**Background**

Fire crews at tank farms, warehouses and tunnels often cannot stand where the water is needed, because a roof may fall or a vessel may burst. A specialist maker of rescue equipment, selling through dealers to public and industrial brigades, needs a tracked firefighting robot with a remote water cannon. Hoses from a fire engine feed it, so it carries neither tank nor pump. Dealers do the repairs. It is a middle-priced machine: cost matters, but after reliability.

**Goals**

- Deliver 40 L/s at 8 bar, throw a solid jet at least 50 m, and change to fog by remote control.
- Aim at least 40 degrees to each side, and from level to at least 80 degrees up.
- Stay upright under its own jet, on level ground and facing up a 25 degree slope.
- Drag two charged 65 mm hoses, with 20 m of each on level ground, at 1.3 m/s or more.
- Climb a 25 degree slope without hoses, and take steps of 200 mm up and down.
- Work for two hours on one charge, driving for a quarter of that time.
- Show the operator the view ahead and behind, also in the dark.
- Halt every powered motion from one emergency stop on the robot.

**Constraints**

- Pass a 900 mm doorway. Without hoses, be at most 1.8 m long and 1.2 m high.
- Weigh at most 450 kg dry, for a tail lift.
- Run on 48 V, to suit the brigades' chargers, with 6 kW of traction power.
- Seal to IP65.
- Take the hose fittings on two G2 1/2 male threads.
- About 100 robots a year.

**Design reasoning**

**What the jet does to a light vehicle**

At 8 bar water leaves at √(2 × 800,000 / 1,000) = 40 m/s, so 40 L/s pushes back with 40 × 40 = 1.6 kN. My mass budget is 350 kg, but the pieces add up to an estimated 397 kg, so I calculate with 3.9 kN of weight. The jet and the hoses govern the layout more than the driving does.

**Keeping the barrel low and central**

A barrel on top of an upright pipe is simplest. At the pipe's crown, 890 mm up, the recoil would tip the robot with 1.6 × 0.89 = 1.42 kN m. I estimate the centre of mass 0.39 m ahead of the last road wheel, which resists with 1.52 kN m: almost no reserve.

Instead a gooseneck carries the water up, over to the right and down to a tilt axis at 680 mm. The moment falls to 1.09 kN m, a reserve of 1.4. The barrel's line also crosses both the pan and the tilt axis, so the recoil turns neither.

**Drive units that fit between the tracks**

Each track has a 3 kW motor at 3,000 rpm and a 20:1 reducer. Motors in line with the sprockets would need 2 × 270 mm for themselves alone, and the hull is 438 mm wide inside. So they lie lengthwise on right-angle reducers.

Eleven teeth at 52.5 mm pitch give 0.578 m a turn, or 1.44 m/s at 150 rpm. The pitch radius is 92 mm, so 170 N m a side pulls with 3.7 kN. Rolling takes about 0.39 kN. Forty metres of hose at 3.8 kg/m and a friction of 0.5 take 0.75 kN. A 25 degree slope without hoses takes 1.65 + 0.35 = 2.0 kN. The reducer is rated at 250 N m. A 40 mm shaft in two 6208 bearings carries the sprocket, so track tension stays out of the reducer.

**Springs, and one wheel without**

Rigid wheels would put the hull on two or three of them over rubble. Six trailing arms a side give their wheels about 50 mm of travel, and the last one 26. Their common spring carries 605 N as fitted, or some 345 N at the wheel, close to its share of the weight.

The last arm needs more. The track turns up round its wheel, and at rated pull lifts the arm with about 1.85 kN × 58 mm = 107 N m. The common spring resists with 605 N × 68 mm = 41 N m. A 9 mm wire spring at 1,590 N gives 108 N m, which holds the wheel near its ride height and also takes the recoil.

The seventh wheel sits on a fixed carrier under the nose, which lands on it when the robot comes down a step. I estimate 14 to 17 kN a side. Two 6006 bearings have a static rating of about 16.6 kN, slightly too little, so it has two 6206, about 22 kN, in a 74 mm hub on a 30 mm axle. The idler ahead of it has the same bearings, because a wall met at full speed can press one idler with 20 kN. It slides 30 mm back to fit the track and 10 mm forward to tension it.

**A welded hull and turned wheels**

A hundred robots a year do not pay for press tools. Nose, belly and tail are one folded 4 mm sheet between 6 mm sides, all laser-cut S235. Plates of 16 mm back the sides where idler and ramp wheel bolt on. Pivot seats are reamed after welding. Wheels are turned from 6061 bar; all but the idlers and rollers have rubber vulcanised onto their rims.

**A waterway cast in pieces**

Welded stainless tube 3 mm thick would weigh 23.7 kg/m², against 18.9 for 7 mm of aluminium, and the fork and flanges would need many fitted joints. I sand-cast the fork and bends in A356 round cores and weld them. Pilots centre each butt and back the root. Hoop stress in the widest barrel is 0.8 × 56 / 7 = 6.4 MPa. The fork's crotch and the welds bear more: their stress is still to be calculated, and the waterway proof-tested under pressure.

**One swivel design for pan and tilt**

A hollow 6061 spigot turns in two 80 mm bearings, with its O-ring in a replaceable stainless sleeve. The worm drive gives 3.5 N m × 52 × 0.39 = 71 N m. About 15 kg of head some 150 mm off axis takes 22 N m, which leaves 49 for seal friction. The worm's lead of about 4 degrees locks itself, so neither axis needs a brake, and a handwheel moves each one without power.

Inductive switches end the travel. A tooth in a notch stops it 2 degrees later. Welding would distort the bearing seats, so each spigot is finished after it is welded into its bend.

**Jet and fog from one ring gap**

The flow needs 0.040 / 40 = 1,000 mm². The gap round the baffle is 1,066 mm² at its narrowest. Six vanes straighten the water ahead of it. With the sleeve run out, its bore gathers the cone into a jet. Drawn back 30 mm, its teeth break the cone into fog. One 400 N actuator does this.

**Power, signals and hoses**

A 48 V, 50 Ah battery lies low in the nose. Towing for half an hour takes 0.5 h × 1.14 kN × 1.44 m/s / 0.75 = 1.1 kWh, and two hours of electronics, lamps and video about 0.2 kWh, out of 2.4.

The stop button opens the feeds of contactor, precharge and brakes, the drives' safe torque off and the monitor's relay. An inclinometer keeps the barrel at least as far above the deck as the nose points uphill or the deck leans sideways, whichever is more.

The 48 V cables run inside the hull. The front camera's cable lies along the left of the deck, and slack loops reach the tilt motor and the actuator. The hoses join through check valves and ball joints, so they can trail at an angle.

**Building and mending it**

The hull is welded first. Arms with their dampers, final drives and wheels follow, then tracks and guards. Battery and electronics go in through the rim before the deck closes. The monitor arrives as welded and machined links and bolts down next; hoses, cameras and the rear lamp come last.

The front deck lifts off the battery while the monitor stays on, and two covers open over the board and the power switching. The idler bolts are reached through a notch in the guard.

**Check against the brief**

Two changes asked for below are not yet in the model that follows: a wider gap round the baffle, and the controller's lowest barrel angle for slippery ground. Both must be made before the robot is released.

- Flow of 40 L/s at 8 bar: counted as missed until a flow test has set the gap. The gap is 7% larger than an ideal jet needs at a full 8 bar, but the 64 mm swivel bores run at 12.4 m/s, so with 8 bar at the hoses the flow may fall short. The gap round the baffle must be opened to make up the loss, by an amount that the flow test gives.
- Throw of 50 m, and fog: to be tested.
- Aim: met by the joints, 45 degrees each way and 0 to 90 degrees up. On a slope the controller takes away the lowest angles, and it is to do so on any ground not set to dry. Level aim is missed there, and the buyer has still to be asked whether the brigades can do without it. The pull tests must show that the robot holds a level jet on dry, level ground.
- Upright on the level: 1.4 by calculation. Facing up 25 degrees with the barrel 25 degrees above the deck: also about 1.4, with the centre of mass taken at 0.35 m. Both to be tested, as is a barrel swung across a side slope. On a side slope of 25 degrees the weight resists with 3.9 × (0.325 × 0.906 - 0.35 × 0.423) = 0.57 kN m about the middle of the lower track. A barrel level with the deck and swung 45 degrees uphill would tip the robot with 1.6 × 0.707 × 0.68 = 0.77 kN m. The inclinometer's limit therefore counts side slopes too: 25 degrees above the deck leaves 1.6 × (0.436 - 0.175) = 0.42 kN m, again a reserve of about 1.4.
- Towing and speed: 1.44 m/s, with 1.14 kN needed of 3.7. The hose friction is to be tested.
- Slope of 25 degrees: the pull suffices; grip to be tested.
- Steps of 200 mm: to be tested, and taken at a crawl. The ramp wheels' bearings have a static reserve of 1.3 over the highest landing estimate. That landing also bends each axle's screwed seat with 17 kN × 75 mm = 1.28 kN m; the preload that keeps the seat closed must be worked out before release.
- Two hours: 1.3 of 2.4 kWh by estimate; to be tested.
- View: to be tested with the operator's screen, which is not designed here. A camera faces each way, and two lamps light the way ahead. A third lamp beside the rear camera faces backward, since without it the rear view would be lost in the dark.
- Emergency stop: wired to every powered axis; to be tested.
- Width: met, 800 mm. Length: met, about 1.63 m with couplings. Height: met, 1.04 m.
- Mass: 397 kg by estimate, under 450; to be weighed.
- 48 V and 6 kW: met. G2 1/2 threads: met.
- IP65: to be tested.
- Cost: not costed.

The main weakness is sliding. A level jet moves the robot where friction is below 1.6 / 3.9 = 0.41, and facing up 25 degrees it needs about 0.74. More mass would ease that but soon break the lift's limit, so on slippery ground the operator must raise the barrel or reduce the flow. That cannot rest on the operator alone: the controller holds a lowest barrel angle for the slope, and must be given one for the ground, which is to count as slippery until the operator sets it to dry. Pull tests must give these angles before the robot is released. This costs reach.

design.py (build123d, millimetres) builds the pieces and their assembly, and ends with product, the parts list, where each made piece names the folder of its shop programs. Its other words: bodies: what moves as one, the first standing still; joins: how the copies of a body hold; joints: a tree, each at 0 in the pose drawn; stops: copies that meet at the end of a range; loops: pins that close a linkage; couples: gears, screws, belts and cables; springs: their two ends; cables: drawn only; order: each copy with the way it comes from, and how far; show: about six seconds of the product at work; bends: pressed aside as the other moves; yearly: how many are made in a year; spec: the ratings, loads, sizes and flows of such a product; drives: what moves each axis; tools: tool points with their payload. Part 1 of 5:

FILE: design.py
"""Tracked firefighting robot with a remote water monitor. The nose points to -x; the left side is -y."""

from math import acos, asin, atan2, cos, degrees, dist, hypot, pi, radians, sin, sqrt, tan

from build123d import *


# ---------------------------------------------------------------- standard sizes
PITCH = {3: 0.5, 4: 0.7, 5: 0.8, 6: 1, 8: 1.25, 10: 1.5, 12: 1.75, 16: 2, 20: 2.5, 24: 3}  # ISO 261 coarse
CLEAR = {3: 3.4, 4: 4.5, 5: 5.5, 6: 6.6, 8: 9, 10: 11, 12: 13.5, 16: 16.5}
CAP_HEAD = {3: (5.5, 2.5), 4: (7, 3), 5: (8.5, 4), 6: (10, 5), 8: (13, 6), 10: (16, 8)}  # ISO 4762: head, key
BUTTON_HEAD = {4: (7.6, 2.2, 2.5), 5: (9.5, 2.75, 3), 6: (10.5, 3.3, 4), 8: (14, 4.4, 5), 10: (17.5, 5.5, 6)}  # ISO 7380: head, height, key
HEXAGON = {6: (10, 5.2, 7), 8: (13, 6.8, 9.2), 12: (18, 10.8, 14.4)}  # ISO 4032 and 10511: flats, nut, lock nut
BEARINGS = {"6202": (15, 35, 11), "6204": (20, 47, 14), "6206": (30, 62, 16), "6208": (40, 80, 18), "61916": (80, 110, 16)}  # ISO 15
HOSE_THREAD, HOSE_PITCH = 75.18, 2.309  # ISO 228 G2 1/2
PORT, PORT_PITCH = 14, 1.5  # M14 x 1.5 for gauge, sprinklers and drain
GLAND_PITCH = 1.5  # EN 60423
K5, N7, P7 = 0.01, 0.02, 0.03  # ISO 286: a shaft's oversize and a seat's undersize at a bearing ring; P7 keeps an aluminium hub tight when it is hot
DOWEL_PRESS, DOWEL_PLAY = 0.03, 0.02  # a dowel's hole in the piece that holds it, and in the piece that it locates
END_PLAY = 0.2  # between a bearing's outer ring and the pilot that shuts it in
GREASE_THREAD, GREASE_DEPTH, GREASE_WAY = 6, 7, 3  # DIN 3405 flush nipples
SIDES = (-1, 1)

# ---------------------------------------------------------------- hull
HULL_HALF, SIDE_T, SHELL_T, RIM_T = 225, 6, 4, 8
INNER_HALF = HULL_HALF - SIDE_T
NOSE_X, TAIL_X, BELLY_Z, RIM_Z = -585, 665, 140, 455
CHIN, SHOULDER, TAIL_LIP, SHELL_R = 90, 75, 35, 5
SHELL_LINE = [(NOSE_X, RIM_Z), (NOSE_X, BELLY_Z + CHIN), (NOSE_X + CHIN, BELLY_Z), (TAIL_X, BELLY_Z),
              (TAIL_X, RIM_Z - SHOULDER), (TAIL_X - SHOULDER, RIM_Z), (TAIL_X - SHOULDER - TAIL_LIP, RIM_Z)]
FLOOR_Z = BELLY_Z + SHELL_T
RIM_FRONT, RIM_REAR, BAY_HALF = NOSE_X + SHELL_T, SHELL_LINE[-1][0], 190
BAYS = [(-548, -212), (40, 522)]  # battery bay and drive bay
RIM_WINDOW = (-176, 4, 85)  # front, rear and half width, between the monitor's feet
CROSS_XS, CROSS_TUBE = (-95, -20), (40, 3)
DECK_HALF_L, DECK_HALF_W, DECK_Z, DECK_T, DECK_LIP = 590, 235, 460, 3, 18
DECK_LINE = [(-DECK_HALF_W, DECK_Z - DECK_LIP), (-DECK_HALF_W, DECK_Z), (DECK_HALF_W, DECK_Z), (DECK_HALF_W, DECK_Z - DECK_LIP)]
GASKET_T, SPACER = 3, (10.5, 20, 2)  # closed-cell foam, squeezed onto a washer round each screw
DECK_SEAM_X, SEAM_GAP = -183, 1  # the front of the deck lifts off the battery while the monitor stays on
FRONT_ROW_X, SEAM_ROW_X, SIDE_ROW_Y = -563, -198, 205
DECK_SCREWS = ([(x, s * SIDE_ROW_Y) for s in SIDES for x in (-349, SEAM_ROW_X, -140, 75, 290)]
               + [(x, s * 85) for x in (FRONT_ROW_X, SEAM_ROW_X) for s in SIDES])
# The four corner screws close M10 threads that take swivel eyes, for lifting, lashing and winching.
LIFT_POINTS, LIFT_THREAD = [(x, s * SIDE_ROW_Y) for x in (-500, 505) for s in SIDES], 10
HATCH_Z, HATCH_W, HATCH_H, HATCH_RIM, HATCH_T, PANE_T = 238, 150, 106, 14, 12, 3
HATCH_SCREWS = [(a * (HATCH_W - HATCH_RIM) / 2, b * (HATCH_H - HATCH_RIM) / 2) for a in SIDES for b in SIDES]
PANE_SCREWS = [(a * (HATCH_W - HATCH_RIM) / 2, 0) for a in SIDES]
SOCKET_D = 24

# ---------------------------------------------------------------- running gear; w runs outward from the hull's side
TRACK_W, TRACK_MID, BAND_T, TREAD_H, TRACK_PITCH = 150, 100, 12, 10, 52.5
LUG_W, LUG_H, LUG_BASE, LUG_TIP = 30, 18, 34, 22
WHEEL_R, TYRE_T, ROLLER_R, IDLER_R, SPROCKET_R = 60, 6, 40, 80, 86
WHEEL_Z = TREAD_H + BAND_T + WHEEL_R
WHEEL_XS = [-310 + 154 * k for k in range(6)]
RAMP_WHEEL, RAMP_ROLLER, IDLER, SPROCKET = (-445, 112), (-543, 160), (-620, 275), (570, 230)
ROLLER_XS, ROLLER_LIFT = (-295, -5, 385), 1
HUB_IN, HUB_OUT, GROOVE_HALF, FLANGE_W, HUB_D, IDLER_HUB_D = 44, 156, 18, 35, 62, 74
RAMP_HUB_D, RAMP_HOLES = IDLER_HUB_D, (43, 9)  # round the same bearings as the idler's
ROLLER_RIM_W, ROLLER_HUB_D, ROLLER_WAIST, ROLLER_BORE = 24, 56, 40, 28
WHEEL_WEB, WHEEL_HOLES, IDLER_WEB, IDLER_HOLES, WEB_DEPTH = (HUB_D / 2, 49), (40, 13), (IDLER_HUB_D / 2, 70), (51, 25), 12
ARM_L, ARM_ANGLE, ARM_T, ARM_W, ARM_BOSS_R, ARM_END_R = 150, 37, 20, 15, 22, 18
DROOP, BUMP, REAR_BUMP = 4, 18, 8  # at its stop the last arm slackens the track by 8, under half a lug
PIVOTS = [(x - ARM_L * cos(radians(ARM_ANGLE)), WHEEL_Z + ARM_L * sin(radians(ARM_ANGLE))) for x in WHEEL_XS]
PIVOT_D, BUSH_D, STOP_D, STOP_AT, STOP_EAR_R = 25, 30, 20, 114, 18
BUSH_BORE, BUSH_OUTSIDE = PIVOT_D + 0.05, BUSH_D + 0.04  # ISO 4379, E6 and s6: pressed in, the bore closes to 25.02 and leaves the pin 0.07 of play
PIVOT_THREAD, PIVOT_BLOCK, PIVOT_SOCKET = 16, (40, 32), 18
DAMPER_ANGLE, DAMPER_L, DAMPER_D, DAMPER_END, DAMPER_ROD, DAMPER_EYE = 58, 140, 26, 78, 10, (14, 22, 14)  # the eye's bore, outside and width
LOWER_EYE, SEAT_PIN, TONGUE_R, SEAT_RISE, COLLAR_T, BUMP_STOP_L = (66, 28), (10, 30), (17, 12), 20, 7, 31
SPRING_WIRE, SPRING_OD, SPRING_COILS, SPRING_FITTED, SPRING_FREE = 7.5, 42, 6.5, 98, 103  # 121 N/mm, 39 N/mm at the wheel
# The track turns round the last wheel and pulls it up, and the jet's recoil lands on it. On this spring it keeps its ride height at the drive's rated pull,
# and a level jet pitches the hull 1.6 degrees with the arm half way to its stop.
REAR_WIRE, REAR_OD, REAR_COILS = 9, 45, 4.5  # 318 N/mm, 1590 N as fitted
SPRING_W, POST_PILOT, SIDE_PLAY, TENON_PLAY = ARM_W + ARM_T / 2, 16, 0.2, 0.4
GUARD_W, GUARD_T, GUARD_FRONT, GUARD_REAR, GUARD_BOTTOM, GUARD_SLOT_W = HUB_OUT + 2, 5, -528, 462, 182, 26
GUARD_STAYS, ROLLER_SHIM = [(-505, 318), (353, 234)], (20, 28, 1.5)
GUARD_SLOTS = [(-400, 262, 90), (-205, 256, 90), (-60, 228, 60), (90, 250, 90), (235, 240, 70)]
CARRIER_BOLTS, CARRIER_DOWELS, CARRIER_DOWEL = [(-548, 218), (-472, 214), (-474, 162)], [(-523, 216), (-498, 170)], (10, 40)
SLIDE_BOLTS, SLIDE_REAR = (-512, -474), -440
SLACK_OFF, TAKE_UP, SLIDE_H, SLIDE_PLAY = 30, 10, 50, 0.6  # the idler's way back, to fit the track, and forward
CARRIER_T, CARRIER_FOOT_R, SLIDE_T, NUT_PLATE_T, NUT_PLATE_TOP, CLAMP_WASHER = 25, 25, 35, 16, 300, (13, 24, 2.5)
GUIDE_XS, GUIDE, GUIDE_TENON, RIB = (-562, -462), (36, 20, 15), 24, (16, 30)
JACK_X, JACK_BLOCK, JACK_TENON, JACK_W, JACK_L = -408, (16, 36, 34), 20, 16, 70
AXLE_D, ARM_THREAD, CARRIER_THREAD, IDLER_THREAD = 20, 16, 20, 24
CAP_D, IDLER_CAP_D, CAP_T = 28, 36, 4
TEETH, TOOTH_R, TOOTH_W, ROOT_R, ROOT_FILLET, DISC_T, DISC_GAP, CAP_SCREW_R = 11, 77, 14, 62, 6.5, 8, 34, 12  # teeth between the flanges
SPROCKET_IN, SPROCKET_OUT, SPROCKET_HOLES, FLANGE_SCREW_R = 70, 132, (49, 17), 50
SHAFT_D, STUB_D, STUB_END, SHAFT_KEYS = 40, 35, -72, [(-38, 10, 8, 50, 5), (101, 12, 8, 50, 5)]  # DIN 6885
SHAFT_BEARINGS, HOUSING_PILOT, HOUSING_FLANGE, HOUSING_PCD, FACE_RING = (0, 36), 92, (148, 12), 118, (134, 2.5)
PLATE_ROOM = 1  # the housing's pilot ends so far short of the reducer, and the reducer's of the bearing, so that the screws clamp even a thin hull plate
BONDED_SEAL = (10.7, 16, 1.5)
REDUCER_SIDE, REDUCER_DEPTH, MOTOR_W, MOTOR_FACE, MOTOR_SIDE, MOTOR_L, MOTOR_PCD = 136, 156, -97, -112, 130, 270, 145
DRIVE_RATIO = 20

# ---------------------------------------------------------------- battery and electrics
BATTERY, BATTERY_X, FLOOR_BAR, FLOOR_BAR_XS, STRAP_SCREW_Y = (320, 300, 190), -325, (30, 12, 368), (-430, -300), 170
PAN_T, PAN_LIP, PAN_HALF, PACK_PLAY, STRAP_T, STRAP_B = 2, 25, 182, 0.5, 2, 30
BATTERY_Z = FLOOR_Z + FLOOR_BAR[1] + PAN_T
BATTERY_TOP = BATTERY_Z + BATTERY[2]
PAN_LINE = [(s * (BATTERY[0] / 2 + PACK_PLAY + PAN_T), z) for s, z in ((-1, PAN_LIP), (-1, 0), (1, 0), (1, PAN_LIP))]
STRAP_LEG = BATTERY[1] / 2 + PACK_PLAY + STRAP_T / 2
STRAP_LINE = [(s * y, z) for s in SIDES for y, z in [(PAN_HALF, 1), (STRAP_LEG, 1), (STRAP_LEG, BATTERY[2] + 3)][::-s]]
TRAY_X, TRAY_HALF, TRAY_Z, TRAY_T, LUG = (60, 510), 186, 320, 5, (30, 52, 8)
TRAY_TOP = TRAY_Z + TRAY_T
TRAY_SCREWS = [(x, s * 177) for x in (80, 495) for s in SIDES]
TRAY_SLOT = (330, 220, 56)  # middle, length, width
UNITS = {  # middle on the tray; length, width and height; the screws' places
    "drive": ([(405, -105), (405, 105)], (170, 110, 50), [(a * 78, b * 45) for a in SIDES for b in SIDES]),
    "fuse": ([(125, 89)], (70, 24, 16), [(-30, 0), (30, 0)]),
    "contactor": ([(125, 135)], (84, 56, 52), [(-36, 0), (36, 0)]),
    "resistor": ([(245, 60)], (66, 24, 16), [(-28, 0), (28, 0)]),
    "relay": ([(186, 84)], (44, 28, 30), [(-17, 0), (17, 0)]),
    "converter": ([(245, 135)], (96, 72, 32), [(-42, 0), (42, 0)]),
    "receiver": ([(120, -20)], (96, 56, 26), [(-42, 0), (42, 0)]),
    "video": ([(268, -120)], (56, 80, 24), [(-22, 0), (22, 0)]),
    "inclinometer": ([(475, -8)], (56, 36, 20), [(-22, 0), (22, 0)]),
}
BOARD_AT, BOARD, STANDOFF_H = (157, -108), (140, 100, 1.6), 10
BOARD_PLUGS = {"supply": (-44, 38), "stop": (-20, 38), "coil": (2, 38), "left brake": (24, 38), "right brake": (46, 38), "monitor": (-42, -38),
               "left lamp": (-12, -38), "right lamp": (8, -38), "rear lamp": (30, -10), "video": (28, -38), "drives": (50, -38), "receiver": (56, 4), "precharge": (60, -17)}
BOARD_HOLES = [(a * (BOARD[0] / 2 - 5), b * (BOARD[1] / 2 - 5)) for a in SIDES for b in SIDES]
COVER, COVER_OPENING, COVER_SCREWS = (210, 132), (150, 108), [(a * 90, b * 40) for a in SIDES for b in SIDES]
COVERS = [(BOARD_AT[0], s * abs(BOARD_AT[1])) for s in SIDES]  # over the board, and over fuse, relay and contactor

# ---------------------------------------------------------------- what stands on the deck
LAMP_Y, LAMP_Z, CAMERA_X, CAMERA_Z, CAMERA_D, CAMERA_L = 172, 522, -590, 546, 76, 140
CAMERA_FOOT, CAMERA_PIN, CAMERA_SCREW_Y = (-578, -522), (-540, 494), 12
CAMERA_LINE, CAMERA_T = [(-28, 46), (-28, 0), (28, 0), (28, 46)], 3
ANTENNAS = [((497, -122), 305), ((497, 122), 210)]
STOP_BUTTON_AT, ISOLATOR_AT, BUTTON_HOLE = (440, 112), (296, 112), 22.3  # IEC 60947-5-1
VENT_AT, VENT_THREAD = (440, 0), 40  # in the lee of the feed body
SMALL_GLANDS = [(-500, -LAMP_Y), (-500, LAMP_Y), (278, -135), (278, -100), (304, -118)]
LARGE_GLAND = (305, -168)
CLEAT_AT, CLEAT, CLEAT_NOTCH = (-245, -SIDE_ROW_Y), (15, 50, 18), (22, 11, 6.5)

# ---------------------------------------------------------------- feed body
PAN_X, FEED_Z, WALL, SEAM_X = -50, 555, 7, 135
ELBOW_D, ELBOW_R, ELBOW_FLARE, SEAM_D, FEED_D = 100, 62, 50, 110, 126
FEED_LINE = [(SEAM_X, SEAM_D / 2), (200, SEAM_D / 2), (310, FEED_D / 2), (480, FEED_D / 2), (566, 17), (566, 0)]
FORK_X, FORK_ANGLE, BRANCH_L, PIPE_D, FORK_BLEND = 370, 14, 225, 86, 5
FEED_ROUNDS, FEED_BEAD = (40, 10), (464, 5, 2)  # the tail's shoulder and tip; place, radius and height of the seam round the barrel
WELD_BEVEL, WELD_STEP, WELD_PILOT = 4, 5, 2.5  # at each butt of the waterway
FOOT_T, FOOT_HALF, FOOT_X, FOOT_SCREW_Y = 10, 150, (-175, 45), 115
FOOT_SCREWS = [(x, s * FOOT_SCREW_Y) for x in (-135, -58, 20) for s in SIDES]
FOOT_BAR_B, FOOT_BAR_EDGE, SADDLE_BAR_X, REAR_BAR_X = 66, 16, 376, 540
FOOT_TOP = DECK_Z + FOOT_T
RAIL, RAIL_L, RAIL_XS = (25, 2.5), 230, (-65, 470)
CRADLE_T, CRADLE_X, BRANCH_CRADLE_AT = 15, 18, 195
PLUG_AT, PLUG_Z, PLUG, PLUG_THREAD, PLUG_BRACKET = (-90, -55), 536, (22, 56), 16, (32, 6)
SADDLE_X, SADDLE_T, SADDLE_HALF, SADDLE_TOP, SADDLE_CORNER, REAR_EYE_Z = 335, 20, 80, 85, 14, 679
REAR_LAMP_Y, REAR_LAMP_THREAD, LAMP_EAR = -95, 15, [(-120, 62), (-SADDLE_HALF, 42)]  # beside the rear camera, on an ear of the saddle
CAST_ROOM = 2  # a side, round a barrel that is left as cast with its parting seam
SPRINKLER_X, SPRINKLER_ANGLE, DRAIN_ANGLE = 400, 40, 140
NIPPLE_RING, HOSE_THREAD_L, VALVE_L, BALL_AT, JOINT_L, COUPLING_L = 22, 18, 74, 62, 58, 76
HOSE_TURN, HOSE_DROOP, SLEEVE_L, HOSE_L, HOSE_D = 10, 14, 190, 620, 76  # only the first stretch of each 20 m hose
HOSE_COLLAR = (88, 20)
FLAP_AT, FLAP_HINGE, FLAP_OPEN = 64, 34, 65
BOX_X, BOX_L, BOX_W, BOX_Z, BOX_H, BOX_T, LID_LIP = 158, 166, 250, 628, 110, 2, 20
BOX_SEAT_XS, BOX_SCREW_Y, LID_SCREW_X = (100, 190), 36, 55
BOX_WALL_GLAND, BOX_FLOOR_GLAND, BOX_INLET, LID_GAP = (95, 88), (-45, -88), (45, -88), 2
BOX_DRIVER, BOX_DRIVER_AT, STUB_ANTENNA_AT = (130, 50, 40), (5, 82), (60, -98)
WELL_D, WELL_T, WELL_L, BOX_DRAIN = 63.5, 1.5, 100, (68, -45)

# ---------------------------------------------------------------- swivel, the same for pan and tilt; z runs with the water
SWIVEL_BORE, NOSE_D, NOSE_L, SWIVEL_H, SWIVEL_D, FLANGE_D, FLANGE_T = 64, 76, 16, 76, 127, 154, 10
PILOT_BORE, MOUNT_T, SWIVEL_BEARINGS, SHOULDER_D, COLLAR, SPIGOT_END = 101, 18, (8, 50), 90, (112, 78, 86), 92
SPIGOT_STOCK = 1  # a side, left on the spigot until it is welded into its bend
PILOT_H = SWIVEL_BEARINGS[0] - END_PLAY
LINER_SEAT, LINER_L, NOSE_PLAY = 80, NOSE_L + 1, 0.5  # the stainless sleeve in which the nose's O-ring runs; the nose itself stays clear of it under recoil
SWIVEL_BOLTS, SWIVEL_BOLT_R = (66, 123, 180, 237, 294), 70  # clear of the worm's barrel
MODULE, WHEEL_TEETH, WHEEL_FACE, WHEEL_D, WORM_D, BACKLASH, PRESSURE_ANGLE = 2, 52, 20, 109.4, 28, 0.2, 20
LEAD_ANGLE = degrees(asin(MODULE / WORM_D))
WORM_LEAD = pi * MODULE / cos(radians(LEAD_ANGLE))
WHEEL_PITCH_R = WHEEL_TEETH * WORM_LEAD / (2 * pi)
WORM_X, WORM_Z, WORM_HALF, WORM_SEAT, WORM_END = 66.2, 37, 22, 51, 146
BARREL_SIDE, BARREL_HALF, BARREL_SCREWS = 54, 66, [(a * 18, b * 18) for a in SIDES for b in SIDES]
GEARBOX_L, GEARMOTOR_D, GEARMOTOR_L = 45, 52, 112
WORM_KEY, SPIGOT_KEY, HANDWHEEL_PIN = (88, 4, 4, 30, 2.5), (WORM_Z, 10, 6, 22, 3.5), 131  # DIN 6885
SECTOR_R, SECTOR_T, SECTOR_ANGLE, SECTOR_SCREWS, SWITCH_Z = (65, 83), 25, 61, [(72, -24), (77, 0), (72, 24)], 82
OVERRUN, WEEP, WEEP_ANGLE, BARREL_NIPPLE = 2, (6, 2.5), 90, (76, 45)
STOP_HALF, STOP_TIP_R, NOTCH_FLOOR_R, NOTCH_CORNER = 9, 46.5, 45.5, 3  # the sector's tooth, and the notch for it in the spigot's collar
SECTOR_DOWELS, SECTOR_DOWEL, DOWEL_DEPTH = [(66, s * 37) for s in SIDES], (6, 20), 9
SECTOR_Z, DRAFT, BLEND = WORM_Z + BARREL_SIDE / 2, 1.5, 3

# ---------------------------------------------------------------- gooseneck and nozzle
PAN_FACE_Z, CROWN_Z, TILT_AHEAD, TILT_Z, TILT_FACE = 668, 890, 125, 680, 155
PAN_POSE, PAN_SWEEP, TILT_POSE, TILT_SWEEP = 20, 45, 42, 90
RISER_R, RETURN_R, RETURN_AT, OUTLET_END = 70, 75, 178, 85
RISER_Z, OUTLET_R = PAN_FACE_Z + SPIGOT_END, TILT_FACE - SPIGOT_END
RETURN_SPAN, RETURN_LEAN = hypot(TILT_AHEAD, CROWN_Z - TILT_Z), degrees(atan2(TILT_AHEAD, CROWN_Z - TILT_Z))
EAR_YS, EAR_T, GRIP_RISE, GRIP_D, GRIP_L = (58, 161), 15, 78, 26, 148
GAUGE_Z, MAST_Y, MAST_L = 800, 100, 110
RATING_AT, RATING_L, RATING_T, RATING_FROM, RATING_ARC = 117, 64, 0.5, 10, 50  # the rating plate on the crown, from so many degrees ahead of the top
RISER_BEAD = (99, 12, 13)  # diameter, width, and height over the weld
BASE_D, BASE_END, NOZZLE_THREAD, NOZZLE_PITCH, VANE_AT, VANE_T, VANES = 100, 175, 85, 1.5, 138, 15, 6  # thread and vanes
GUIDE_D, BARREL_END, THROAT_D, THROAT_END, BAFFLE_D = 104, 283, 64, 265, 76
GUIDE_BAND, GUIDE_BAND_ZS, GUIDE_GAP, SKIRT_AT = (2, 6), (178, 274), 0.6, 175
SLEEVE_D, SLEEVE_AT, SLEEVE_LIP, SLEEVE_END, RING_D, RING_T, STROKE = 134, 190, 315, 310, 146, 6, 30
POSTS, POST_R, FOG_TEETH, YOKE_T, YOKE_SCREW_R = 4, 62, 36, 6, 61
ACTUATOR_DROP, ACTUATOR_EYE, ACTUATOR_D, ACTUATOR_END = 84, 42, 42, 150


# ================================================================ sketches and features that many pieces share
def polar(r, angle, about=(0, 0)):
    return about[0] + r * cos(radians(angle)), about[1] + r * sin(radians(angle))


def ring_of(r, count, first=0):
    return [polar(r, first + 360 * k / count) for k in range(count)]


def stepped(start, *steps, bore=False, edge=0.5):
    """The (r, z) line of a turned outside or bore from steps (diameter, end[, chamfer]); every proud corner is chamfered."""
    line, way = [], 1 if bore else -1
    for k, (d, end, *own) in enumerate(steps):
        c, r = own[0] if own else edge, d / 2
        proud = [not 0 <= j < len(steps) or (steps[j][0] - d) * way > 0 for j in (k - 1, k + 1)]
        cut = [min(c, abs(steps[j][0] - d) / 2) if 0 <= j < len(steps) else c for j in (k - 1, k + 1)]
        line += [(r + way * cut[0], start), (r, start + cut[0])] if proud[0] and c else [(r, start)]
        line += [(r, end - cut[1]), (r + way * cut[1], end)] if proud[1] and c else [(r, end)]
        start = end
    return [p for k, p in enumerate(line) if k == 0 or p != line[k - 1]]


def section(outside, inside=None, plane=Plane.XZ):
    """Half the section of a turned piece."""
    inside = inside or [(0, outside[0][1]), (0, outside[-1][1])]
    with BuildSketch(plane) as half:
        Polygon(*dict.fromkeys(outside + inside[::-1]), align=None)
    return half.sketch


def strip(line, thickness, radius, plane, side=Side.RIGHT):
    """The edge of a folded sheet whose outer face follows the line."""
    with BuildSketch(plane) as edge:
        with BuildLine():
            FilletPolyline(*line, radius=radius + thickness)
            offset(amount=thickness, side=side)
        make_face()
    return edge.sketch


def wrapped(circles):
    """Tangent points and outward angles of a band laid anticlockwise round (x, y, r) circles."""
    runs = []
    for (x0, y0, r0), (x1, y1, r1) in zip(circles, circles[1:] + circles[:1]):
        out = degrees(atan2(y1 - y0, x1 - x0) - acos((r0 - r1) / hypot(x1 - x0, y1 - y0)))
        runs.append((polar(r0, out, (x0, y0)), polar(r1, out, (x1, y1)), out))
    return runs


def band(circles, grow=0):
    """The face inside that band."""
    circles = [(x, y, r + grow) for x, y, r in circles]
    runs = wrapped(circles)
    with BuildSketch() as face:
        with BuildLine():
            for k, (a, b, out) in enumerate(runs):
                x, y, r = circles[(k + 1) % len(circles)]
                onward, _, next_out = runs[(k + 1) % len(runs)]
                Line(a, b)
                ThreePointArc(b, polar(r, out + (next_out - out) % 360 / 2, (x, y)), onward)
        make_face()
    return face.sketch


def tap_drill(d, pitch=None):
    return round(d - (pitch or PITCH[d]) + 0.001, 1)


def drilled_depth(d, depth, pitch=None):
    return depth + 2 * (pitch or PITCH[d])


def bores(plane, points, d, depth):
    """Holes that go down from a plane."""
    with Locations(plane), Locations(*points):
        Cylinder(d / 2, depth, align=(Align.CENTER, Align.CENTER, Align.MAX), mode=Mode.SUBTRACT)


def tapped(plane, points, d, depth, pitch=None):
    """Blind tapped holes, with the drilled room under the thread."""
    bores(plane, points, d, depth)
    bores(plane, points, tap_drill(d, pitch), drilled_depth(d, depth, pitch))


def keyseat(radius, at, width, _, length, depth):
    """A seat for a parallel key on the +x side of a shaft along z."""
    with BuildSketch(Plane.YZ.offset(radius - depth)) as seat:
        with Locations((0, at)):
            SlotOverall(length, width, rotation=90)
    return seat.sketch


def rod(d, start, end, at=(0, 0), plane=Plane.XY, mode=Mode.ADD):
    """A cylinder square to a plane."""
    with Locations(plane), Locations((*at, (start + end) / 2)):
        Cylinder(d / 2, abs(end - start), mode=mode)


def block(xs, ys, zs, mode=Mode.ADD):
    with Locations(tuple((a + b) / 2 for a, b in (xs, ys, zs))):
        Box(*(abs(b - a) for a, b in (xs, ys, zs)), mode=mode)


def about(half):
    return -half, half


def hexagon(flats, z):
    with BuildSketch(Plane.XY.offset(z)) as face:
        RegularPolygon(flats / 2, 6, major_radius=False)
    return face.sketch


def turned(outside, inside=None):
    with BuildPart() as piece:
        revolve(section(outside, inside), Axis.Z)
    return piece.part


def thread(d, start, end, male=True, pitch=None):
    ends = [list(p) if isinstance(p, (tuple, list)) else [0, 0, p] for p in (start, end)]
    return {"male": male, "d": d, "pitch": pitch or PITCH[d], "from": ends[0], "to": ends[1]}


# ================================================================ hull
def damper_ends(pivot, swing=0):
    """The lower eye, with its arm swung up so far, and the upper eye."""
    lower = lambda up: polar(LOWER_EYE[1], 90 + up - ARM_ANGLE, polar(LOWER_EYE[0], up - ARM_ANGLE, pivot))
    return lower(swing), polar(DAMPER_L, DAMPER_ANGLE, lower(0))


def stroke(swing):
    return round(DAMPER_L - dist(*damper_ends((0, 0), swing)), 2)


def stop_pin_at(k):
    """Where the back of an arm at full bump meets its pin."""
    back = BUMPS[k] - ARM_ANGLE - degrees(asin((ARM_BOSS_R - ARM_END_R) / ARM_L))
    return polar(ARM_BOSS_R + STOP_D / 2, back + 90, polar(STOP_AT, back, PIVOTS[k]))


def top_run(x):
    """The height of a straight line from the idler's top to the sprocket's."""
    front, rear = IDLER[1] + IDLER_R, SPROCKET[1] + SPROCKET_R
    return front + (rear - front) * (x - IDLER[0]) / (SPROCKET[0] - IDLER[0])


ROLLERS = [(x, round(top_run(x) - ROLLER_R + ROLLER_LIFT * lift, 1)) for x, lift in zip(ROLLER_XS, (2, 2.5, 1.5))]
GUARD_POSTS = ROLLERS + GUARD_STAYS
HOUSING_BOLTS = ring_of(HOUSING_PCD / 2, 6, 30)
SLIDE_BOLT_PLACES = [(x, IDLER[1]) for x in SLIDE_BOLTS]
BUMPS = [BUMP] * (len(PIVOTS) - 1) + [REAR_BUMP]
STOP_PINS, UPPER_EYES = [stop_pin_at(k) for k in range(len(PIVOTS))], [damper_ends(pivot)[1] for pivot in PIVOTS]
GUIDES = [(x, IDLER[1] + s * (SLIDE_H + SLIDE_PLAY + GUIDE[2]) / 2) for x in GUIDE_XS for s in SIDES]


def make_hull_side():
    with BuildPart() as side:
        with BuildSketch() as plate:
            Polygon(*SHELL_LINE[:-1], align=None)
            fillet([v for v in plate.vertices() if (v.X, v.Y) != SHELL_LINE[0]], SHELL_R + SHELL_T)
            with Locations(STOP_PINS[-1]):
                Circle(STOP_EAR_R)
            fillet([v for v in plate.vertices() if abs(dist((v.X, v.Y), STOP_PINS[-1]) - STOP_EAR_R) < 0.01 and abs(v.Y - BELLY_Z) < 0.01], STOP_EAR_R)
            with Locations(*GUIDES):
                Rectangle(GUIDE_TENON + TENON_PLAY, GUIDE[2] + TENON_PLAY, mode=Mode.SUBTRACT)
            with Locations((JACK_X + JACK_BLOCK[0] / 2, IDLER[1])):
                Rectangle(JACK_BLOCK[0] + TENON_PLAY, JACK_TENON + TENON_PLAY, mode=Mode.SUBTRACT)
        extrude(amount=SIDE_T)
        top = Plane.XY.offset(SIDE_T)
        bores(top, [SPROCKET], HOUSING_PILOT, SIDE_T)
        bores(top, [(SPROCKET[0] + x, SPROCKET[1] + z) for x, z in HOUSING_BOLTS], CLEAR[10], SIDE_T)
        bores(top, PIVOTS, PIVOT_D, SIDE_T)
        bores(top, STOP_PINS, STOP_D + 0.2, SIDE_T)
        bores(top, UPPER_EYES, POST_PILOT + 0.2, SIDE_T)
        bores(top, GUARD_POSTS, 12.5, SIDE_T)
        bores(top, CARRIER_BOLTS + SLIDE_BOLT_PLACES, CLEAR[12], SIDE_T)
        bores(top, CARRIER_DOWELS, CARRIER_DOWEL[0] - DOWEL_PRESS, SIDE_T)
    return side.part


def make_hull_shell():
    """Nose, belly and tail, folded from one sheet."""
    with BuildPart() as shell:
        extrude(strip(SHELL_LINE, SHELL_T, SHELL_R, Plane.XZ, Side.LEFT), INNER_HALF, both=True)
        tail = Plane.YZ.offset(TAIL_X).shift_origin((TAIL_X, 0, HATCH_Z))
        bores(tail, HATCH_SCREWS, 4, SHELL_T)
        bores(tail, [(0, 0)], SOCKET_D + 0.3, SHELL_T)
    return shell.part


RIM_M8 = DECK_SCREWS + FOOT_SCREWS + [CLEAT_AT] + [(REAR_BAR_X, s * FOOT_SCREW_Y) for s in SIDES]
RIM_SPACERS = RIM_M8 + LIFT_POINTS
LAMP_STUDS, CAMERA_SCREWS = ([(FRONT_ROW_X, s * y) for s in SIDES] for y in (LAMP_Y, CAMERA_SCREW_Y))
NUT_ROOM = [(LAMP_STUDS, 18), (CAMERA_SCREWS, 14)]
COVER_NUTS = [(at[0] + x, at[1] + y) for at in COVERS for x, y in COVER_SCREWS]
SADDLE_NUTS = [(SADDLE_BAR_X, s * FOOT_SCREW_Y) for s in SIDES]


def rim_outline(front, rear, half):
    with BuildSketch() as frame:
        with Locations(((front + rear) / 2, 0)):
            Rectangle(rear - front, 2 * half)
        for a, b, open_half in [*((*bay, BAY_HALF) for bay in BAYS), RIM_WINDOW]:
            with Locations(((a + b) / 2, 0)):
                RectangleRounded(b - a, 2 * open_half, 8, mode=Mode.SUBTRACT)
    return frame.sketch


def make_hull_rim():
    with BuildPart() as rim:
        extrude(rim_outline(RIM_FRONT, RIM_REAR, INNER_HALF), RIM_T)
        bores(Plane.XY.offset(RIM_T), RIM_M8, 8, RIM_T)
        bores(Plane.XY.offset(RIM_T), LIFT_POINTS, LIFT_THREAD, RIM_T)
        for points, d in NUT_ROOM:
            bores(Plane.XY.offset(RIM_T), points, d, RIM_T)
    return rim.part


def make_deck_gasket():
    with BuildPart() as gasket:
        extrude(rim_outline(NOSE_X, TAIL_X - SHOULDER - 5, HULL_HALF), GASKET_T)
        for points, d in [(RIM_SPACERS, SPACER[1] + 0.5), *NUT_ROOM]:
            bores(Plane.XY.offset(GASKET_T), points, d, GASKET_T)
    return gasket.part


def square_tube(side, wall, length):
    with BuildPart() as tube:
        with BuildSketch():
            RectangleRounded(side, side, 2 * wall)
            RectangleRounded(side - 2 * wall, side - 2 * wall, wall, mode=Mode.SUBTRACT)
        extrude(amount=length / 2, both=True)
    return tube.part


def make_crossmember():
    return square_tube(*CROSS_TUBE, 2 * INNER_HALF)


def make_floor_bar():
    wide, thick, long = FLOOR_BAR
    with BuildPart() as bar:
        block(about(wide / 2), about(long / 2), (0, thick))
        bores(Plane.XY.offset(thick), [(0, s * STRAP_SCREW_Y) for s in SIDES], 8, thick)
    return bar.part


def make_tray_lug():
    wide, long, thick = LUG
    with BuildPart() as lug:
        with BuildSketch() as plate:
            Rectangle(wide, long, align=(Align.CENTER, Align.MIN))
            fillet(plate.vertices().group_by(Axis.Y)[-1], 8)
        extrude(amount=thick)
        bores(Plane.XY.offset(thick), [(0, INNER_HALF - TRAY_SCREWS[1][1])], 6, thick)
    return lug.part


AXLE_SCREW_DEPTH, POST_SHOULDER, POST_END = 16, *(SPRING_W + s * (DAMPER_EYE[2] / 2 + SIDE_PLAY) for s in SIDES)
DAMPER_POST = stepped(-SIDE_T, (POST_PILOT, 0), (DAMPER_D, POST_SHOULDER), (DAMPER_EYE[0] - 0.05, POST_END))


def make_damper_post():
    """It carries a damper's upper eye."""
    with BuildPart() as post:
        revolve(section(DAMPER_POST), Axis.Z)
        tapped(Plane.XY.offset(POST_END), [(0, 0)], 8, AXLE_SCREW_DEPTH)
    return post.part


def make_pivot_block():
    """The socket and nut of a pivot pin; it stands on the floor and ties the hull's side to it."""
    wide, thick = PIVOT_BLOCK
    with BuildPart() as foot:
        block(about(wide / 2), (FLOOR_Z - PIVOTS[0][1], ARM_BOSS_R), (0, thick))
        bores(Plane.XY.offset(thick), [(0, 0)], PIVOT_D, PIVOT_SOCKET)
        bores(Plane.XY.offset(thick), [(0, 0)], PIVOT_THREAD, thick)
    return foot.part


RIB_X, RIB_ZS = JACK_X + JACK_BLOCK[0] / 2, (FLOOR_Z, RIM_Z - RIM_T)
CHIN_INSIDE = CHIN + SHELL_T * tan(radians(22.5))


def make_nut_plate():
    """It fills the hull's front corner from the nose to the side rib, and spreads the loads of idler and ramp wheel into nose, chin, floor and rib."""
    nose, rib, (block_x, block_top) = NOSE_X + SHELL_T, RIB_X - RIB[0] / 2, (PIVOTS[0][0] - PIVOT_BLOCK[0] / 2, PIVOTS[0][1] + ARM_BOSS_R)
    chin = [(nose, BELLY_Z + CHIN_INSIDE), (NOSE_X + CHIN_INSIDE, FLOOR_Z)]
    with BuildPart() as plate:
        with BuildSketch() as outline:
            Polygon((nose, NUT_PLATE_TOP), *chin, (block_x, FLOOR_Z), (block_x, block_top), (rib, block_top), (rib, NUT_PLATE_TOP), align=None)
            fillet([v for v in outline.vertices() if min(dist((v.X, v.Y), corner) for corner in chin) < 0.01], 2 * SHELL_R)
        extrude(amount=NUT_PLATE_T)
        bores(Plane.XY.offset(NUT_PLATE_T), CARRIER_BOLTS + SLIDE_BOLT_PLACES, 12, NUT_PLATE_T)
        bores(Plane.XY.offset(NUT_PLATE_T), CARRIER_DOWELS, CARRIER_DOWEL[0] - DOWEL_PRESS, NUT_PLATE_T)
    return plate.part


def make_side_rib():
    """It stands behind the jack block, from the floor to the rim."""
    with BuildPart() as rib:
        block(*(about(size / 2) for size in RIB), RIB_ZS)
    return rib.part


def make_slide_guide():
    """One of four blocks between which an idler's slide runs; its tenon sits in the hull's side."""
    long, deep, thick = GUIDE
    with BuildPart() as guide:
        block(about(long / 2), (0, deep), (0, thick))
        block(about(GUIDE_TENON / 2), (-SIDE_T, 0), (0, thick))
    return guide.part


def make_stop_pin():
    with BuildPart() as pin:
        rod(STOP_D, -SIDE_T, ARM_W + ARM_T)
    return pin.part


def make_jack_block():
    thick, high, deep = JACK_BLOCK
    with BuildPart() as jack:
        block((-JACK_W, deep - JACK_W), about(high / 2), (0, thick))
        block((-JACK_W - SIDE_T, -JACK_W), about(JACK_TENON / 2), (0, thick))
        bores(Plane.XY.offset(thick), [(0, 0)], 12, thick)
    return jack.part


FRONT_DECK, MAIN_DECK = (-DECK_HALF_L, DECK_SEAM_X - SEAM_GAP), (DECK_SEAM_X, DECK_HALF_L)
DECK_HOLES = [
    (RIM_M8 + SADDLE_NUTS + COVER_NUTS + LAMP_STUDS, CLEAR[8]), (LIFT_POINTS, CLEAR[LIFT_THREAD]), (CAMERA_SCREWS, CLEAR[6]),
    ([STOP_BUTTON_AT, ISOLATOR_AT], BUTTON_HOLE), (SMALL_GLANDS, 12.3), ([LARGE_GLAND], 20.3), ([at for at, _ in ANTENNAS], 16.3),
    ([VENT_AT], VENT_THREAD + 0.4)]


def deck_holes(xs):
    lots = [([p for p in points if xs[0] < p[0] < xs[1]], d) for points, d in DECK_HOLES]
    return [lot for lot in lots if lot[0]]


def deck_panel(xs):
    with BuildPart() as panel:
        extrude(strip(DECK_LINE, DECK_T, DECK_T, Plane.YZ.offset(xs[0])), xs[1] - xs[0], dir=(1, 0, 0))
        for points, d in deck_holes(xs):
            bores(Plane.XY.offset(DECK_Z), points, d, DECK_T)
    return panel.part


def cover_opening(*places):
    with BuildSketch() as opening:
        with Locations(*places):
            RectangleRounded(*COVER_OPENING, 6)
    return opening.sketch


def make_front_deck():
    return deck_panel(FRONT_DECK)


def make_deck():
    with BuildPart() as deck:
        add(deck_panel(MAIN_DECK))
        extrude(cover_opening(*COVERS), DECK_Z, mode=Mode.SUBTRACT)
    return deck.part


def make_board_cover():
    with BuildPart() as cover:
        with BuildSketch():
            RectangleRounded(*COVER, 10)
        extrude(amount=DECK_T)
        bores(Plane.XY.offset(DECK_T), COVER_SCREWS, CLEAR[8], DECK_T)
    return cover.part


def make_cover_gasket():
    with BuildPart() as gasket:
        with BuildSketch():
            RectangleRounded(*COVER, 10)
            add(cover_opening((0, 0)), mode=Mode.SUBTRACT)
        extrude(amount=GASKET_T)
        bores(Plane.XY.offset(GASKET_T), COVER_SCREWS, SPACER[1] + 0.5, GASKET_T)
    return gasket.part


def make_hatch_frame():
    with BuildPart() as frame:
        with BuildSketch():
            RectangleRounded(HATCH_W, HATCH_H, 7)
            RectangleRounded(HATCH_W - 2 * HATCH_RIM, HATCH_H - 2 * HATCH_RIM, 6, mode=Mode.SUBTRACT)
        extrude(amount=HATCH_T)
        bores(Plane.XY.offset(HATCH_T), HATCH_SCREWS, CLEAR[4], HATCH_T)
        bores(Plane.XY.offset(HATCH_T), PANE_SCREWS, 5, HATCH_T)
    return frame.part


def make_hatch_pane():
    with BuildPart() as pane:
        with BuildSketch():
            RectangleRounded(HATCH_W - 2 * HATCH_RIM + 6, HATCH_H - 2 * HATCH_RIM + 6, 8)
            SlotOverall(HATCH_W + 2, 18)
        extrude(amount=PANE_T)
        bores(Plane.XY.offset(PANE_T), PANE_SCREWS, CLEAR[5], PANE_T)
    return pane.part


# ================================================================ running gear
def make_side_guard():
    front_top, rear_top = top_run(GUARD_FRONT) - 16, top_run(GUARD_REAR) - 16
    with BuildPart() as guard:
        with BuildSketch() as plate:
            Polygon((GUARD_FRONT, round(front_top)), (GUARD_FRONT, GUARD_BOTTOM + 45), (GUARD_FRONT + 50, GUARD_BOTTOM), (GUARD_REAR - 60, GUARD_BOTTOM),
                    (GUARD_REAR, GUARD_BOTTOM + 60), (GUARD_REAR, round(rear_top)), align=None)
            fillet(plate.vertices(), 15)
            for x, z, length in GUARD_SLOTS:
                with Locations((x, z)):
                    SlotOverall(length, GUARD_SLOT_W, mode=Mode.SUBTRACT)
            with Locations((GUARD_FRONT, IDLER[1])):  # a socket reaches the slide's bolts through this notch
                SlotCenterToCenter(2 * (SLIDE_BOLTS[1] - GUARD_FRONT), GUARD_SLOT_W, mode=Mode.SUBTRACT)
        extrude(amount=GUARD_T, dir=(0, 0, 1))
        bores(Plane.XY.offset(GUARD_T), GUARD_POSTS, CLEAR[8], GUARD_T)
    return guard.part


SEAT_PIN_HOLE = SEAT_PIN[0] - DOWEL_PRESS


def make_swing_arm():
    """A trailing arm with a tongue for its damper's clevis."""
    with BuildPart() as arm:
        with BuildSketch():
            add(band([(0, 0, ARM_BOSS_R), (ARM_L, 0, ARM_END_R)]))
            add(band([(LOWER_EYE[0], 0, TONGUE_R[0]), (*LOWER_EYE, TONGUE_R[1])]))
        extrude(amount=ARM_T)
        bores(Plane.XY.offset(ARM_T), [LOWER_EYE], SEAT_PIN_HOLE, ARM_T)
        bores(Plane.XY.offset(ARM_T), [(0, 0)], BUSH_D, ARM_T)
        bores(Plane.XY.offset(ARM_T), [(ARM_L, 0)], ARM_THREAD, ARM_T)
    return arm.part


PIVOT_HEAD = ARM_W + ARM_T + 2
BUSH = stepped(0.2, (36, ARM_W), (BUSH_OUTSIDE, PIVOT_HEAD - 0.2)), stepped(0.2, (BUSH_BORE, PIVOT_HEAD - 0.2), bore=True)
PIVOT_FLATS, AXLE_FLATS, POST_FLATS, IDLER_FLATS = 32, 30, 27, 41


def across_corners(flats):
    return round(flats / cos(pi / 6), 1) + 0.2


ARM_RELIEF, CARRIER_RELIEF, IDLER_RELIEF = (13, 3), (16.4, 4), (19.6, 5)  # DIN 76
PIVOT_SEAT, PIVOT_END = -SIDE_T - PIVOT_SOCKET, PIVOT_HEAD + 6
# The shank runs on through the hull's side into the pivot block, so that the thread carries no bending.
PIVOT_PIN = stepped(-SIDE_T - PIVOT_BLOCK[1], (PIVOT_THREAD, PIVOT_SEAT - ARM_RELIEF[1], 1.5), (ARM_RELIEF[0], PIVOT_SEAT, 0), (PIVOT_D - 0.05, PIVOT_HEAD),
                    (across_corners(PIVOT_FLATS), PIVOT_END, 2))
GREASE_OUTLET = Plane((PIVOT_D / 2, 0, PIVOT_HEAD / 2), x_dir=(0, 1, 0), z_dir=(1, 0, 0))
GREASE_REACH = PIVOT_END - PIVOT_HEAD / 2 + GREASE_WAY
GUARD_POST = stepped(-25, (12, 0, 1.2), (across_corners(POST_FLATS), HUB_IN - 2, 2), (26, HUB_IN), (AXLE_D, GUARD_W))
AXLE_END = HUB_OUT - 0.5


def axle_line(back, face, d, relief, flats=AXLE_FLATS, journal=AXLE_D):
    """A stub axle that screws into a plate from w = back to w = face."""
    return stepped(back + 0.5, (d, face - relief[1], 1.8), (relief[0], face, 0), (across_corners(flats), HUB_IN - 2, 2), (journal + 7, HUB_IN), (journal, AXLE_END))


ARM_AXLE, LONG_AXLE = axle_line(ARM_W, ARM_W + ARM_T, ARM_THREAD, ARM_RELIEF), axle_line(0, CARRIER_T, CARRIER_THREAD, CARRIER_RELIEF)
IDLER_AXLE, RAMP_AXLE = (axle_line(0, plate, IDLER_THREAD, IDLER_RELIEF, IDLER_FLATS, BEARINGS["6206"][0]) for plate in (SLIDE_T, CARRIER_T))


def from_hexagon_bar(line, flats, screw_depth=0):
    with BuildPart() as pin:
        extrude(hexagon(flats, line[0][1]), line[-1][1] - line[0][1])
        revolve(section(line), Axis.Z, mode=Mode.INTERSECT)
        if screw_depth:
            tapped(Plane.XY.offset(line[-1][1]), [(0, 0)], 8, screw_depth)
    return pin.part


def make_arm_bush():
    return turned(*BUSH)

def make_pivot_pin():
    """It is greased through its head."""
    with BuildPart() as pin:
        add(from_hexagon_bar(PIVOT_PIN, PIVOT_FLATS))
        tapped(Plane.XY.offset(PIVOT_END), [(0, 0)], GREASE_THREAD, GREASE_DEPTH)
        bores(Plane.XY.offset(PIVOT_END), [(0, 0)], GREASE_WAY, GREASE_REACH)
        bores(GREASE_OUTLET, [(0, 0)], GREASE_WAY, PIVOT_D / 2)
    return pin.part


def make_arm_axle():
    return from_hexagon_bar(ARM_AXLE, AXLE_FLATS, AXLE_SCREW_DEPTH)


def make_long_axle():
    return from_hexagon_bar(LONG_AXLE, AXLE_FLATS, AXLE_SCREW_DEPTH)


def make_idler_axle():
    return from_hexagon_bar(IDLER_AXLE, IDLER_FLATS, AXLE_SCREW_DEPTH)


def make_ramp_axle():
    """The ramp wheel has no spring, and the nose lands on it when the robot drives down a step."""
    return from_hexagon_bar(RAMP_AXLE, IDLER_FLATS, AXLE_SCREW_DEPTH)


def make_guard_post():
    return from_hexagon_bar(GUARD_POST, POST_FLATS, AXLE_SCREW_DEPTH)


def coil(outside, wire):
    with BuildPart() as spring:
        rod(outside, 0, SPRING_FITTED)
        rod(outside - 2 * wire, 0, SPRING_FITTED, mode=Mode.SUBTRACT)
    return spring.part


def make_spring():
    return coil(SPRING_OD, SPRING_WIRE)


def make_rear_spring():
    return coil(REAR_OD, REAR_WIRE)


# The damper hangs from its upper eye, along -z; x is the axis of both its pins.
SPRING_FOOT = SEAT_RISE - DAMPER_L
SPRING_HEAD, BUMP_STOP_AT, PISTON = SPRING_FOOT + SPRING_FITTED, SPRING_FOOT + 4, (20, -64, -56)
TOP_OUT = PISTON[1] + stroke(-DROOP)
DAMPER_NECK, COLLAR_PITCH, CHEEK_R = -CAP_D / 2 - 0.5, 1.5, 11
EYE_ACROSS = 24  # the collar's M26 x 1.5 thread, 24.4 at its core, passes over the eye


def make_damper():
    """An oil damper whose threaded body takes the spring's collar; its piston tops out at the arm's full droop."""
    bore, outside, wide = DAMPER_EYE
    with BuildPart() as case:
        rod(outside, *about(wide / 2), plane=Plane.YZ)
        rod(EYE_ACROSS, *about(outside), mode=Mode.INTERSECT)
        revolve(section(stepped(-DAMPER_END, (DAMPER_D, DAMPER_NECK, 1), (wide - 1, -bore / 2 - 1, 0))), Axis.Z)
        rod(bore, *about(wide), plane=Plane.YZ, mode=Mode.SUBTRACT)
        rod(PISTON[0] + 0.2, TOP_OUT, SPRING_HEAD, mode=Mode.SUBTRACT)
        rod(DAMPER_ROD + 0.1, -DAMPER_END, TOP_OUT, mode=Mode.SUBTRACT)
    return case.part


def make_damper_rod():
    """Piston, rod, spring seat and a clevis."""
    with BuildPart() as ram:
        with BuildSketch(Plane.YZ):
            with Locations((0, -DAMPER_L)):
                Circle(CHEEK_R)
                Rectangle(2 * CHEEK_R, SEAT_RISE, align=(Align.CENTER, Align.MIN))
                Circle(SEAT_PIN[0] / 2 + 0.03, mode=Mode.SUBTRACT)
        extrude(amount=SEAT_PIN[1] / 2, both=True)
        block(about(ARM_T / 2 + 2 * SIDE_PLAY), about(CHEEK_R), (-DAMPER_L - CHEEK_R, SPRING_FOOT), Mode.SUBTRACT)
        revolve(section(stepped(SPRING_FOOT - 6, (SPRING_OD, SPRING_FOOT), (DAMPER_D, BUMP_STOP_AT), (DAMPER_ROD, PISTON[1]), (PISTON[0], PISTON[2]))), Axis.Z)
    return ram.part


def make_bump_stop():
    """A cellular buffer on the damper's rod."""
    top = BUMP_STOP_AT + BUMP_STOP_L
    return turned(stepped(BUMP_STOP_AT, (PISTON[0], top, 2)), stepped(BUMP_STOP_AT, (DAMPER_ROD, top), bore=True, edge=0))


def make_spring_collar():
    with BuildPart() as collar:
        rod(SPRING_OD, SPRING_HEAD, SPRING_HEAD + COLLAR_T)
        rod(DAMPER_D, SPRING_HEAD, 0, mode=Mode.SUBTRACT)
        bores(Plane.XY.offset(SPRING_HEAD + COLLAR_T), ring_of(SPRING_OD / 2, 4, 45), 5, COLLAR_T - 2)
    return collar.part


def cap_lines(d):
    return stepped(0, (d, CAP_T)), stepped(0, (CLEAR[8], CAP_T), bore=True)


def hub_bearings(size):
    """Where a hub's two bearings start."""
    return HUB_IN, HUB_OUT - BEARINGS[size][2]


def spacer_lines(size):
    """The tube between the inner rings."""
    bore, _, wide = BEARINGS[size]
    return stepped(HUB_IN + wide, (bore + 5, HUB_OUT - wide), edge=0.3), stepped(HUB_IN + wide, (bore + 1, HUB_OUT - wide), bore=True, edge=0)


def hub_bore(size, *waist):
    _, seat, wide = BEARINGS[size]
    return stepped(HUB_IN, (seat - P7, HUB_IN + wide), *waist, (seat - 6, HUB_OUT - wide), (seat - P7, HUB_OUT), bore=True)


TYRE_WS = (TRACK_MID - GROOVE_HALF - FLANGE_W, TRACK_MID + GROOVE_HALF)
WHEEL_FACE_W = TYRE_WS[1] + FLANGE_W


def make_axle_cap():
    return turned(*cap_lines(CAP_D))


def make_idler_cap():
    return turned(*cap_lines(IDLER_CAP_D))


def make_bearing_spacer():
    return turned(*spacer_lines("6204"))


def make_idler_spacer():
    return turned(*spacer_lines("6206"))


def twin_line(radius, hub, wide=FLANGE_W, waist=None):
    near, far = (TRACK_MID + s * GROOVE_HALF for s in SIDES)
    return stepped(HUB_IN, (hub, near - wide), (2 * radius, near, 1), (waist or hub, far), (2 * radius, far + wide, 1), (hub, HUB_OUT))


ROAD_WHEEL, IDLER_WHEEL = (twin_line(WHEEL_R - TYRE_T, HUB_D), hub_bore("6204")), (twin_line(IDLER_R, IDLER_HUB_D), hub_bore("6206"))
RAMP_TWIN, RAMP_WEB = (twin_line(WHEEL_R - TYRE_T, RAMP_HUB_D), hub_bore("6206")), (RAMP_HUB_D / 2, WHEEL_WEB[1])


def twin_wheel(lines, web, holes):
    """Two rims that straddle the track's lugs, with a dished outer face and six holes."""
    with BuildPart() as wheel:
        revolve(section(*lines), Axis.Z)
        with BuildSketch(Plane.XY.offset(WHEEL_FACE_W)):
            Circle(web[1])
            Circle(web[0], mode=Mode.SUBTRACT)
        extrude(amount=-WEB_DEPTH, mode=Mode.SUBTRACT)
        bores(Plane.XY.offset(HUB_OUT), ring_of(holes[0], 6), holes[1], HUB_OUT - HUB_IN)
    return wheel.part


def make_road_wheel():
    return twin_wheel(ROAD_WHEEL, WHEEL_WEB, WHEEL_HOLES)


def make_ramp_wheel():
    return twin_wheel(RAMP_TWIN, RAMP_WEB, RAMP_HOLES)


def make_idler():
    return twin_wheel(IDLER_WHEEL, IDLER_WEB, IDLER_HOLES)


RIM_R, WAIST_WS = WHEEL_R - TYRE_T, [TRACK_MID + s * (GROOVE_HALF + 7) for s in SIDES]
TYRE = stepped(0, (2 * WHEEL_R, FLANGE_W, 2)), [(RIM_R - 1, 0), (RIM_R, 1), (RIM_R, FLANGE_W - 1), (RIM_R - 1, FLANGE_W)]
ROLLER = (twin_line(ROLLER_R, ROLLER_HUB_D, ROLLER_RIM_W, ROLLER_WAIST), hub_bore("6204", (BEARINGS["6204"][1] - 6, WAIST_WS[0]), (ROLLER_BORE, WAIST_WS[1])))


def make_tyre():
    """It is vulcanised onto its rim, and round the rim's chamfers."""
    return turned(*TYRE)


def make_roller():
    return turned(*ROLLER)


def make_ramp_carrier():
    """Three bolts and two dowels hold it; a notch clears the first arm's boss."""
    with BuildPart() as carrier:
        with BuildSketch() as plate:
            add(band([(*CARRIER_BOLTS[0], 15), (*RAMP_ROLLER, 22), (*RAMP_WHEEL, CARRIER_FOOT_R), (*CARRIER_BOLTS[1], 17)]))
            with Locations(PIVOTS[0]):
                Circle(ARM_BOSS_R + 4, mode=Mode.SUBTRACT)
            fillet([v for v in plate.vertices() if dist((v.X, v.Y), PIVOTS[0]) < ARM_BOSS_R + 4.01], 20)
        extrude(amount=CARRIER_T)
        face = Plane.XY.offset(CARRIER_T)
        bores(face, CARRIER_BOLTS, CLEAR[12], CARRIER_T)
        bores(face, CARRIER_DOWELS, CARRIER_DOWEL[0] + DOWEL_PLAY, CARRIER_T)
        bores(face, [RAMP_ROLLER], CARRIER_THREAD, CARRIER_T)
        bores(face, [RAMP_WHEEL], IDLER_THREAD, CARRIER_T)
    return carrier.part


SLIDE_XS = (-SLIDE_H / 2, SLIDE_REAR - IDLER[0])
SLIDE_SLOT = (SLIDE_BOLTS[0] - SLACK_OFF - IDLER[0], SLIDE_BOLTS[1] + TAKE_UP - IDLER[0])


def make_idler_slide():
    """The idlers are the bumper: at its slot this bar bears 29 kN on one of them, where a wall met at full speed gives 20."""
    with BuildPart() as slide:
        block(SLIDE_XS, about(SLIDE_H / 2), (0, SLIDE_T))
        with BuildSketch():
            with Locations((sum(SLIDE_SLOT) / 2, 0)):
                SlotCenterToCenter(SLIDE_SLOT[1] - SLIDE_SLOT[0], CLEAR[12])
        extrude(amount=SLIDE_T, mode=Mode.SUBTRACT)
        bores(Plane.XY.offset(SLIDE_T), [(0, 0)], IDLER_THREAD, SLIDE_T)
    return slide.part


TRACK_WHEELS = [(*SPROCKET, SPROCKET_R), *[(*at, ROLLER_R) for at in ROLLERS[::-1]], (*IDLER, IDLER_R), (*RAMP_ROLLER, ROLLER_R), (*RAMP_WHEEL, WHEEL_R),
                (WHEEL_XS[0], WHEEL_Z, WHEEL_R), (WHEEL_XS[-1], WHEEL_Z, WHEEL_R)]


def track_stations():
    """One place a pitch along the cord, with y pointing out of the loop; the first lies straight behind the sprocket."""
    circles = [(x, z, r + BAND_T / 2) for x, z, r in TRACK_WHEELS]
    runs, legs = wrapped(circles), []
    for k, (a, b, out) in enumerate(runs):
        x, z, r = circles[k]
        into = runs[k - 1][2]
        turn = (out - into) % 360
        legs.append((radians(turn) * r, lambda f, c=(x, z), r=r, into=into, turn=turn: (polar(r, into + f * turn, c), into + f * turn)))
        legs.append((hypot(b[0] - a[0], b[1] - a[1]), lambda f, a=a, b=b, out=out: ((a[0] + f * (b[0] - a[0]), a[1] + f * (b[1] - a[1])), out)))
    loop = sum(length for length, _ in legs)
    count, first, places = round(loop / TRACK_PITCH), radians(-runs[-1][2] % 360) * circles[0][2], []
    for k in range(count):
        left = (first + k * loop / count) % loop
        for length, along in legs:
            if left <= length:
                at, out = along(left / length)
                places.append(Location(at, out - 90))
                break
            left -= length
    return places


def make_track():
    """An endless band with tread bars, a tread block in the middle of each, and a row of drive lugs."""
    stations, half = track_stations(), BAND_T / 2
    with BuildPart() as track:
        for width, root, tip in ((TRACK_W, 26, 16), (44, 40, 32)):
            with BuildSketch():
                with Locations(*stations):
                    Polygon((-root / 2, 0), (root / 2, 0), (tip / 2, half + TREAD_H + 1), (-tip / 2, half + TREAD_H + 1), align=None)
                add(band(TRACK_WHEELS, BAND_T + TREAD_H), mode=Mode.INTERSECT)
                add(band(TRACK_WHEELS, BAND_T))
                add(band(TRACK_WHEELS), mode=Mode.SUBTRACT)
            extrude(amount=width / 2, both=True)
        with BuildSketch():
            with Locations(*stations):
                Polygon((-LUG_TIP / 2, -half - LUG_H), (LUG_TIP / 2, -half - LUG_H), (LUG_BASE / 2, -half), (LUG_BASE / 2, 0), (-LUG_BASE / 2, 0), (-LUG_BASE / 2, -half), align=None)
        extrude(amount=LUG_W / 2, both=True)
    return track.part


# ================================================================ final drive
DISC_WS = (TRACK_MID - DISC_GAP / 2 - DISC_T, TRACK_MID + DISC_GAP / 2)
SPROCKET_FACE = DISC_WS[1] + DISC_T
SPROCKET_HUB, TOOTH_TIP_R, FLANGE_THREAD = 64, TOOTH_R + TOOTH_W / 2, 15
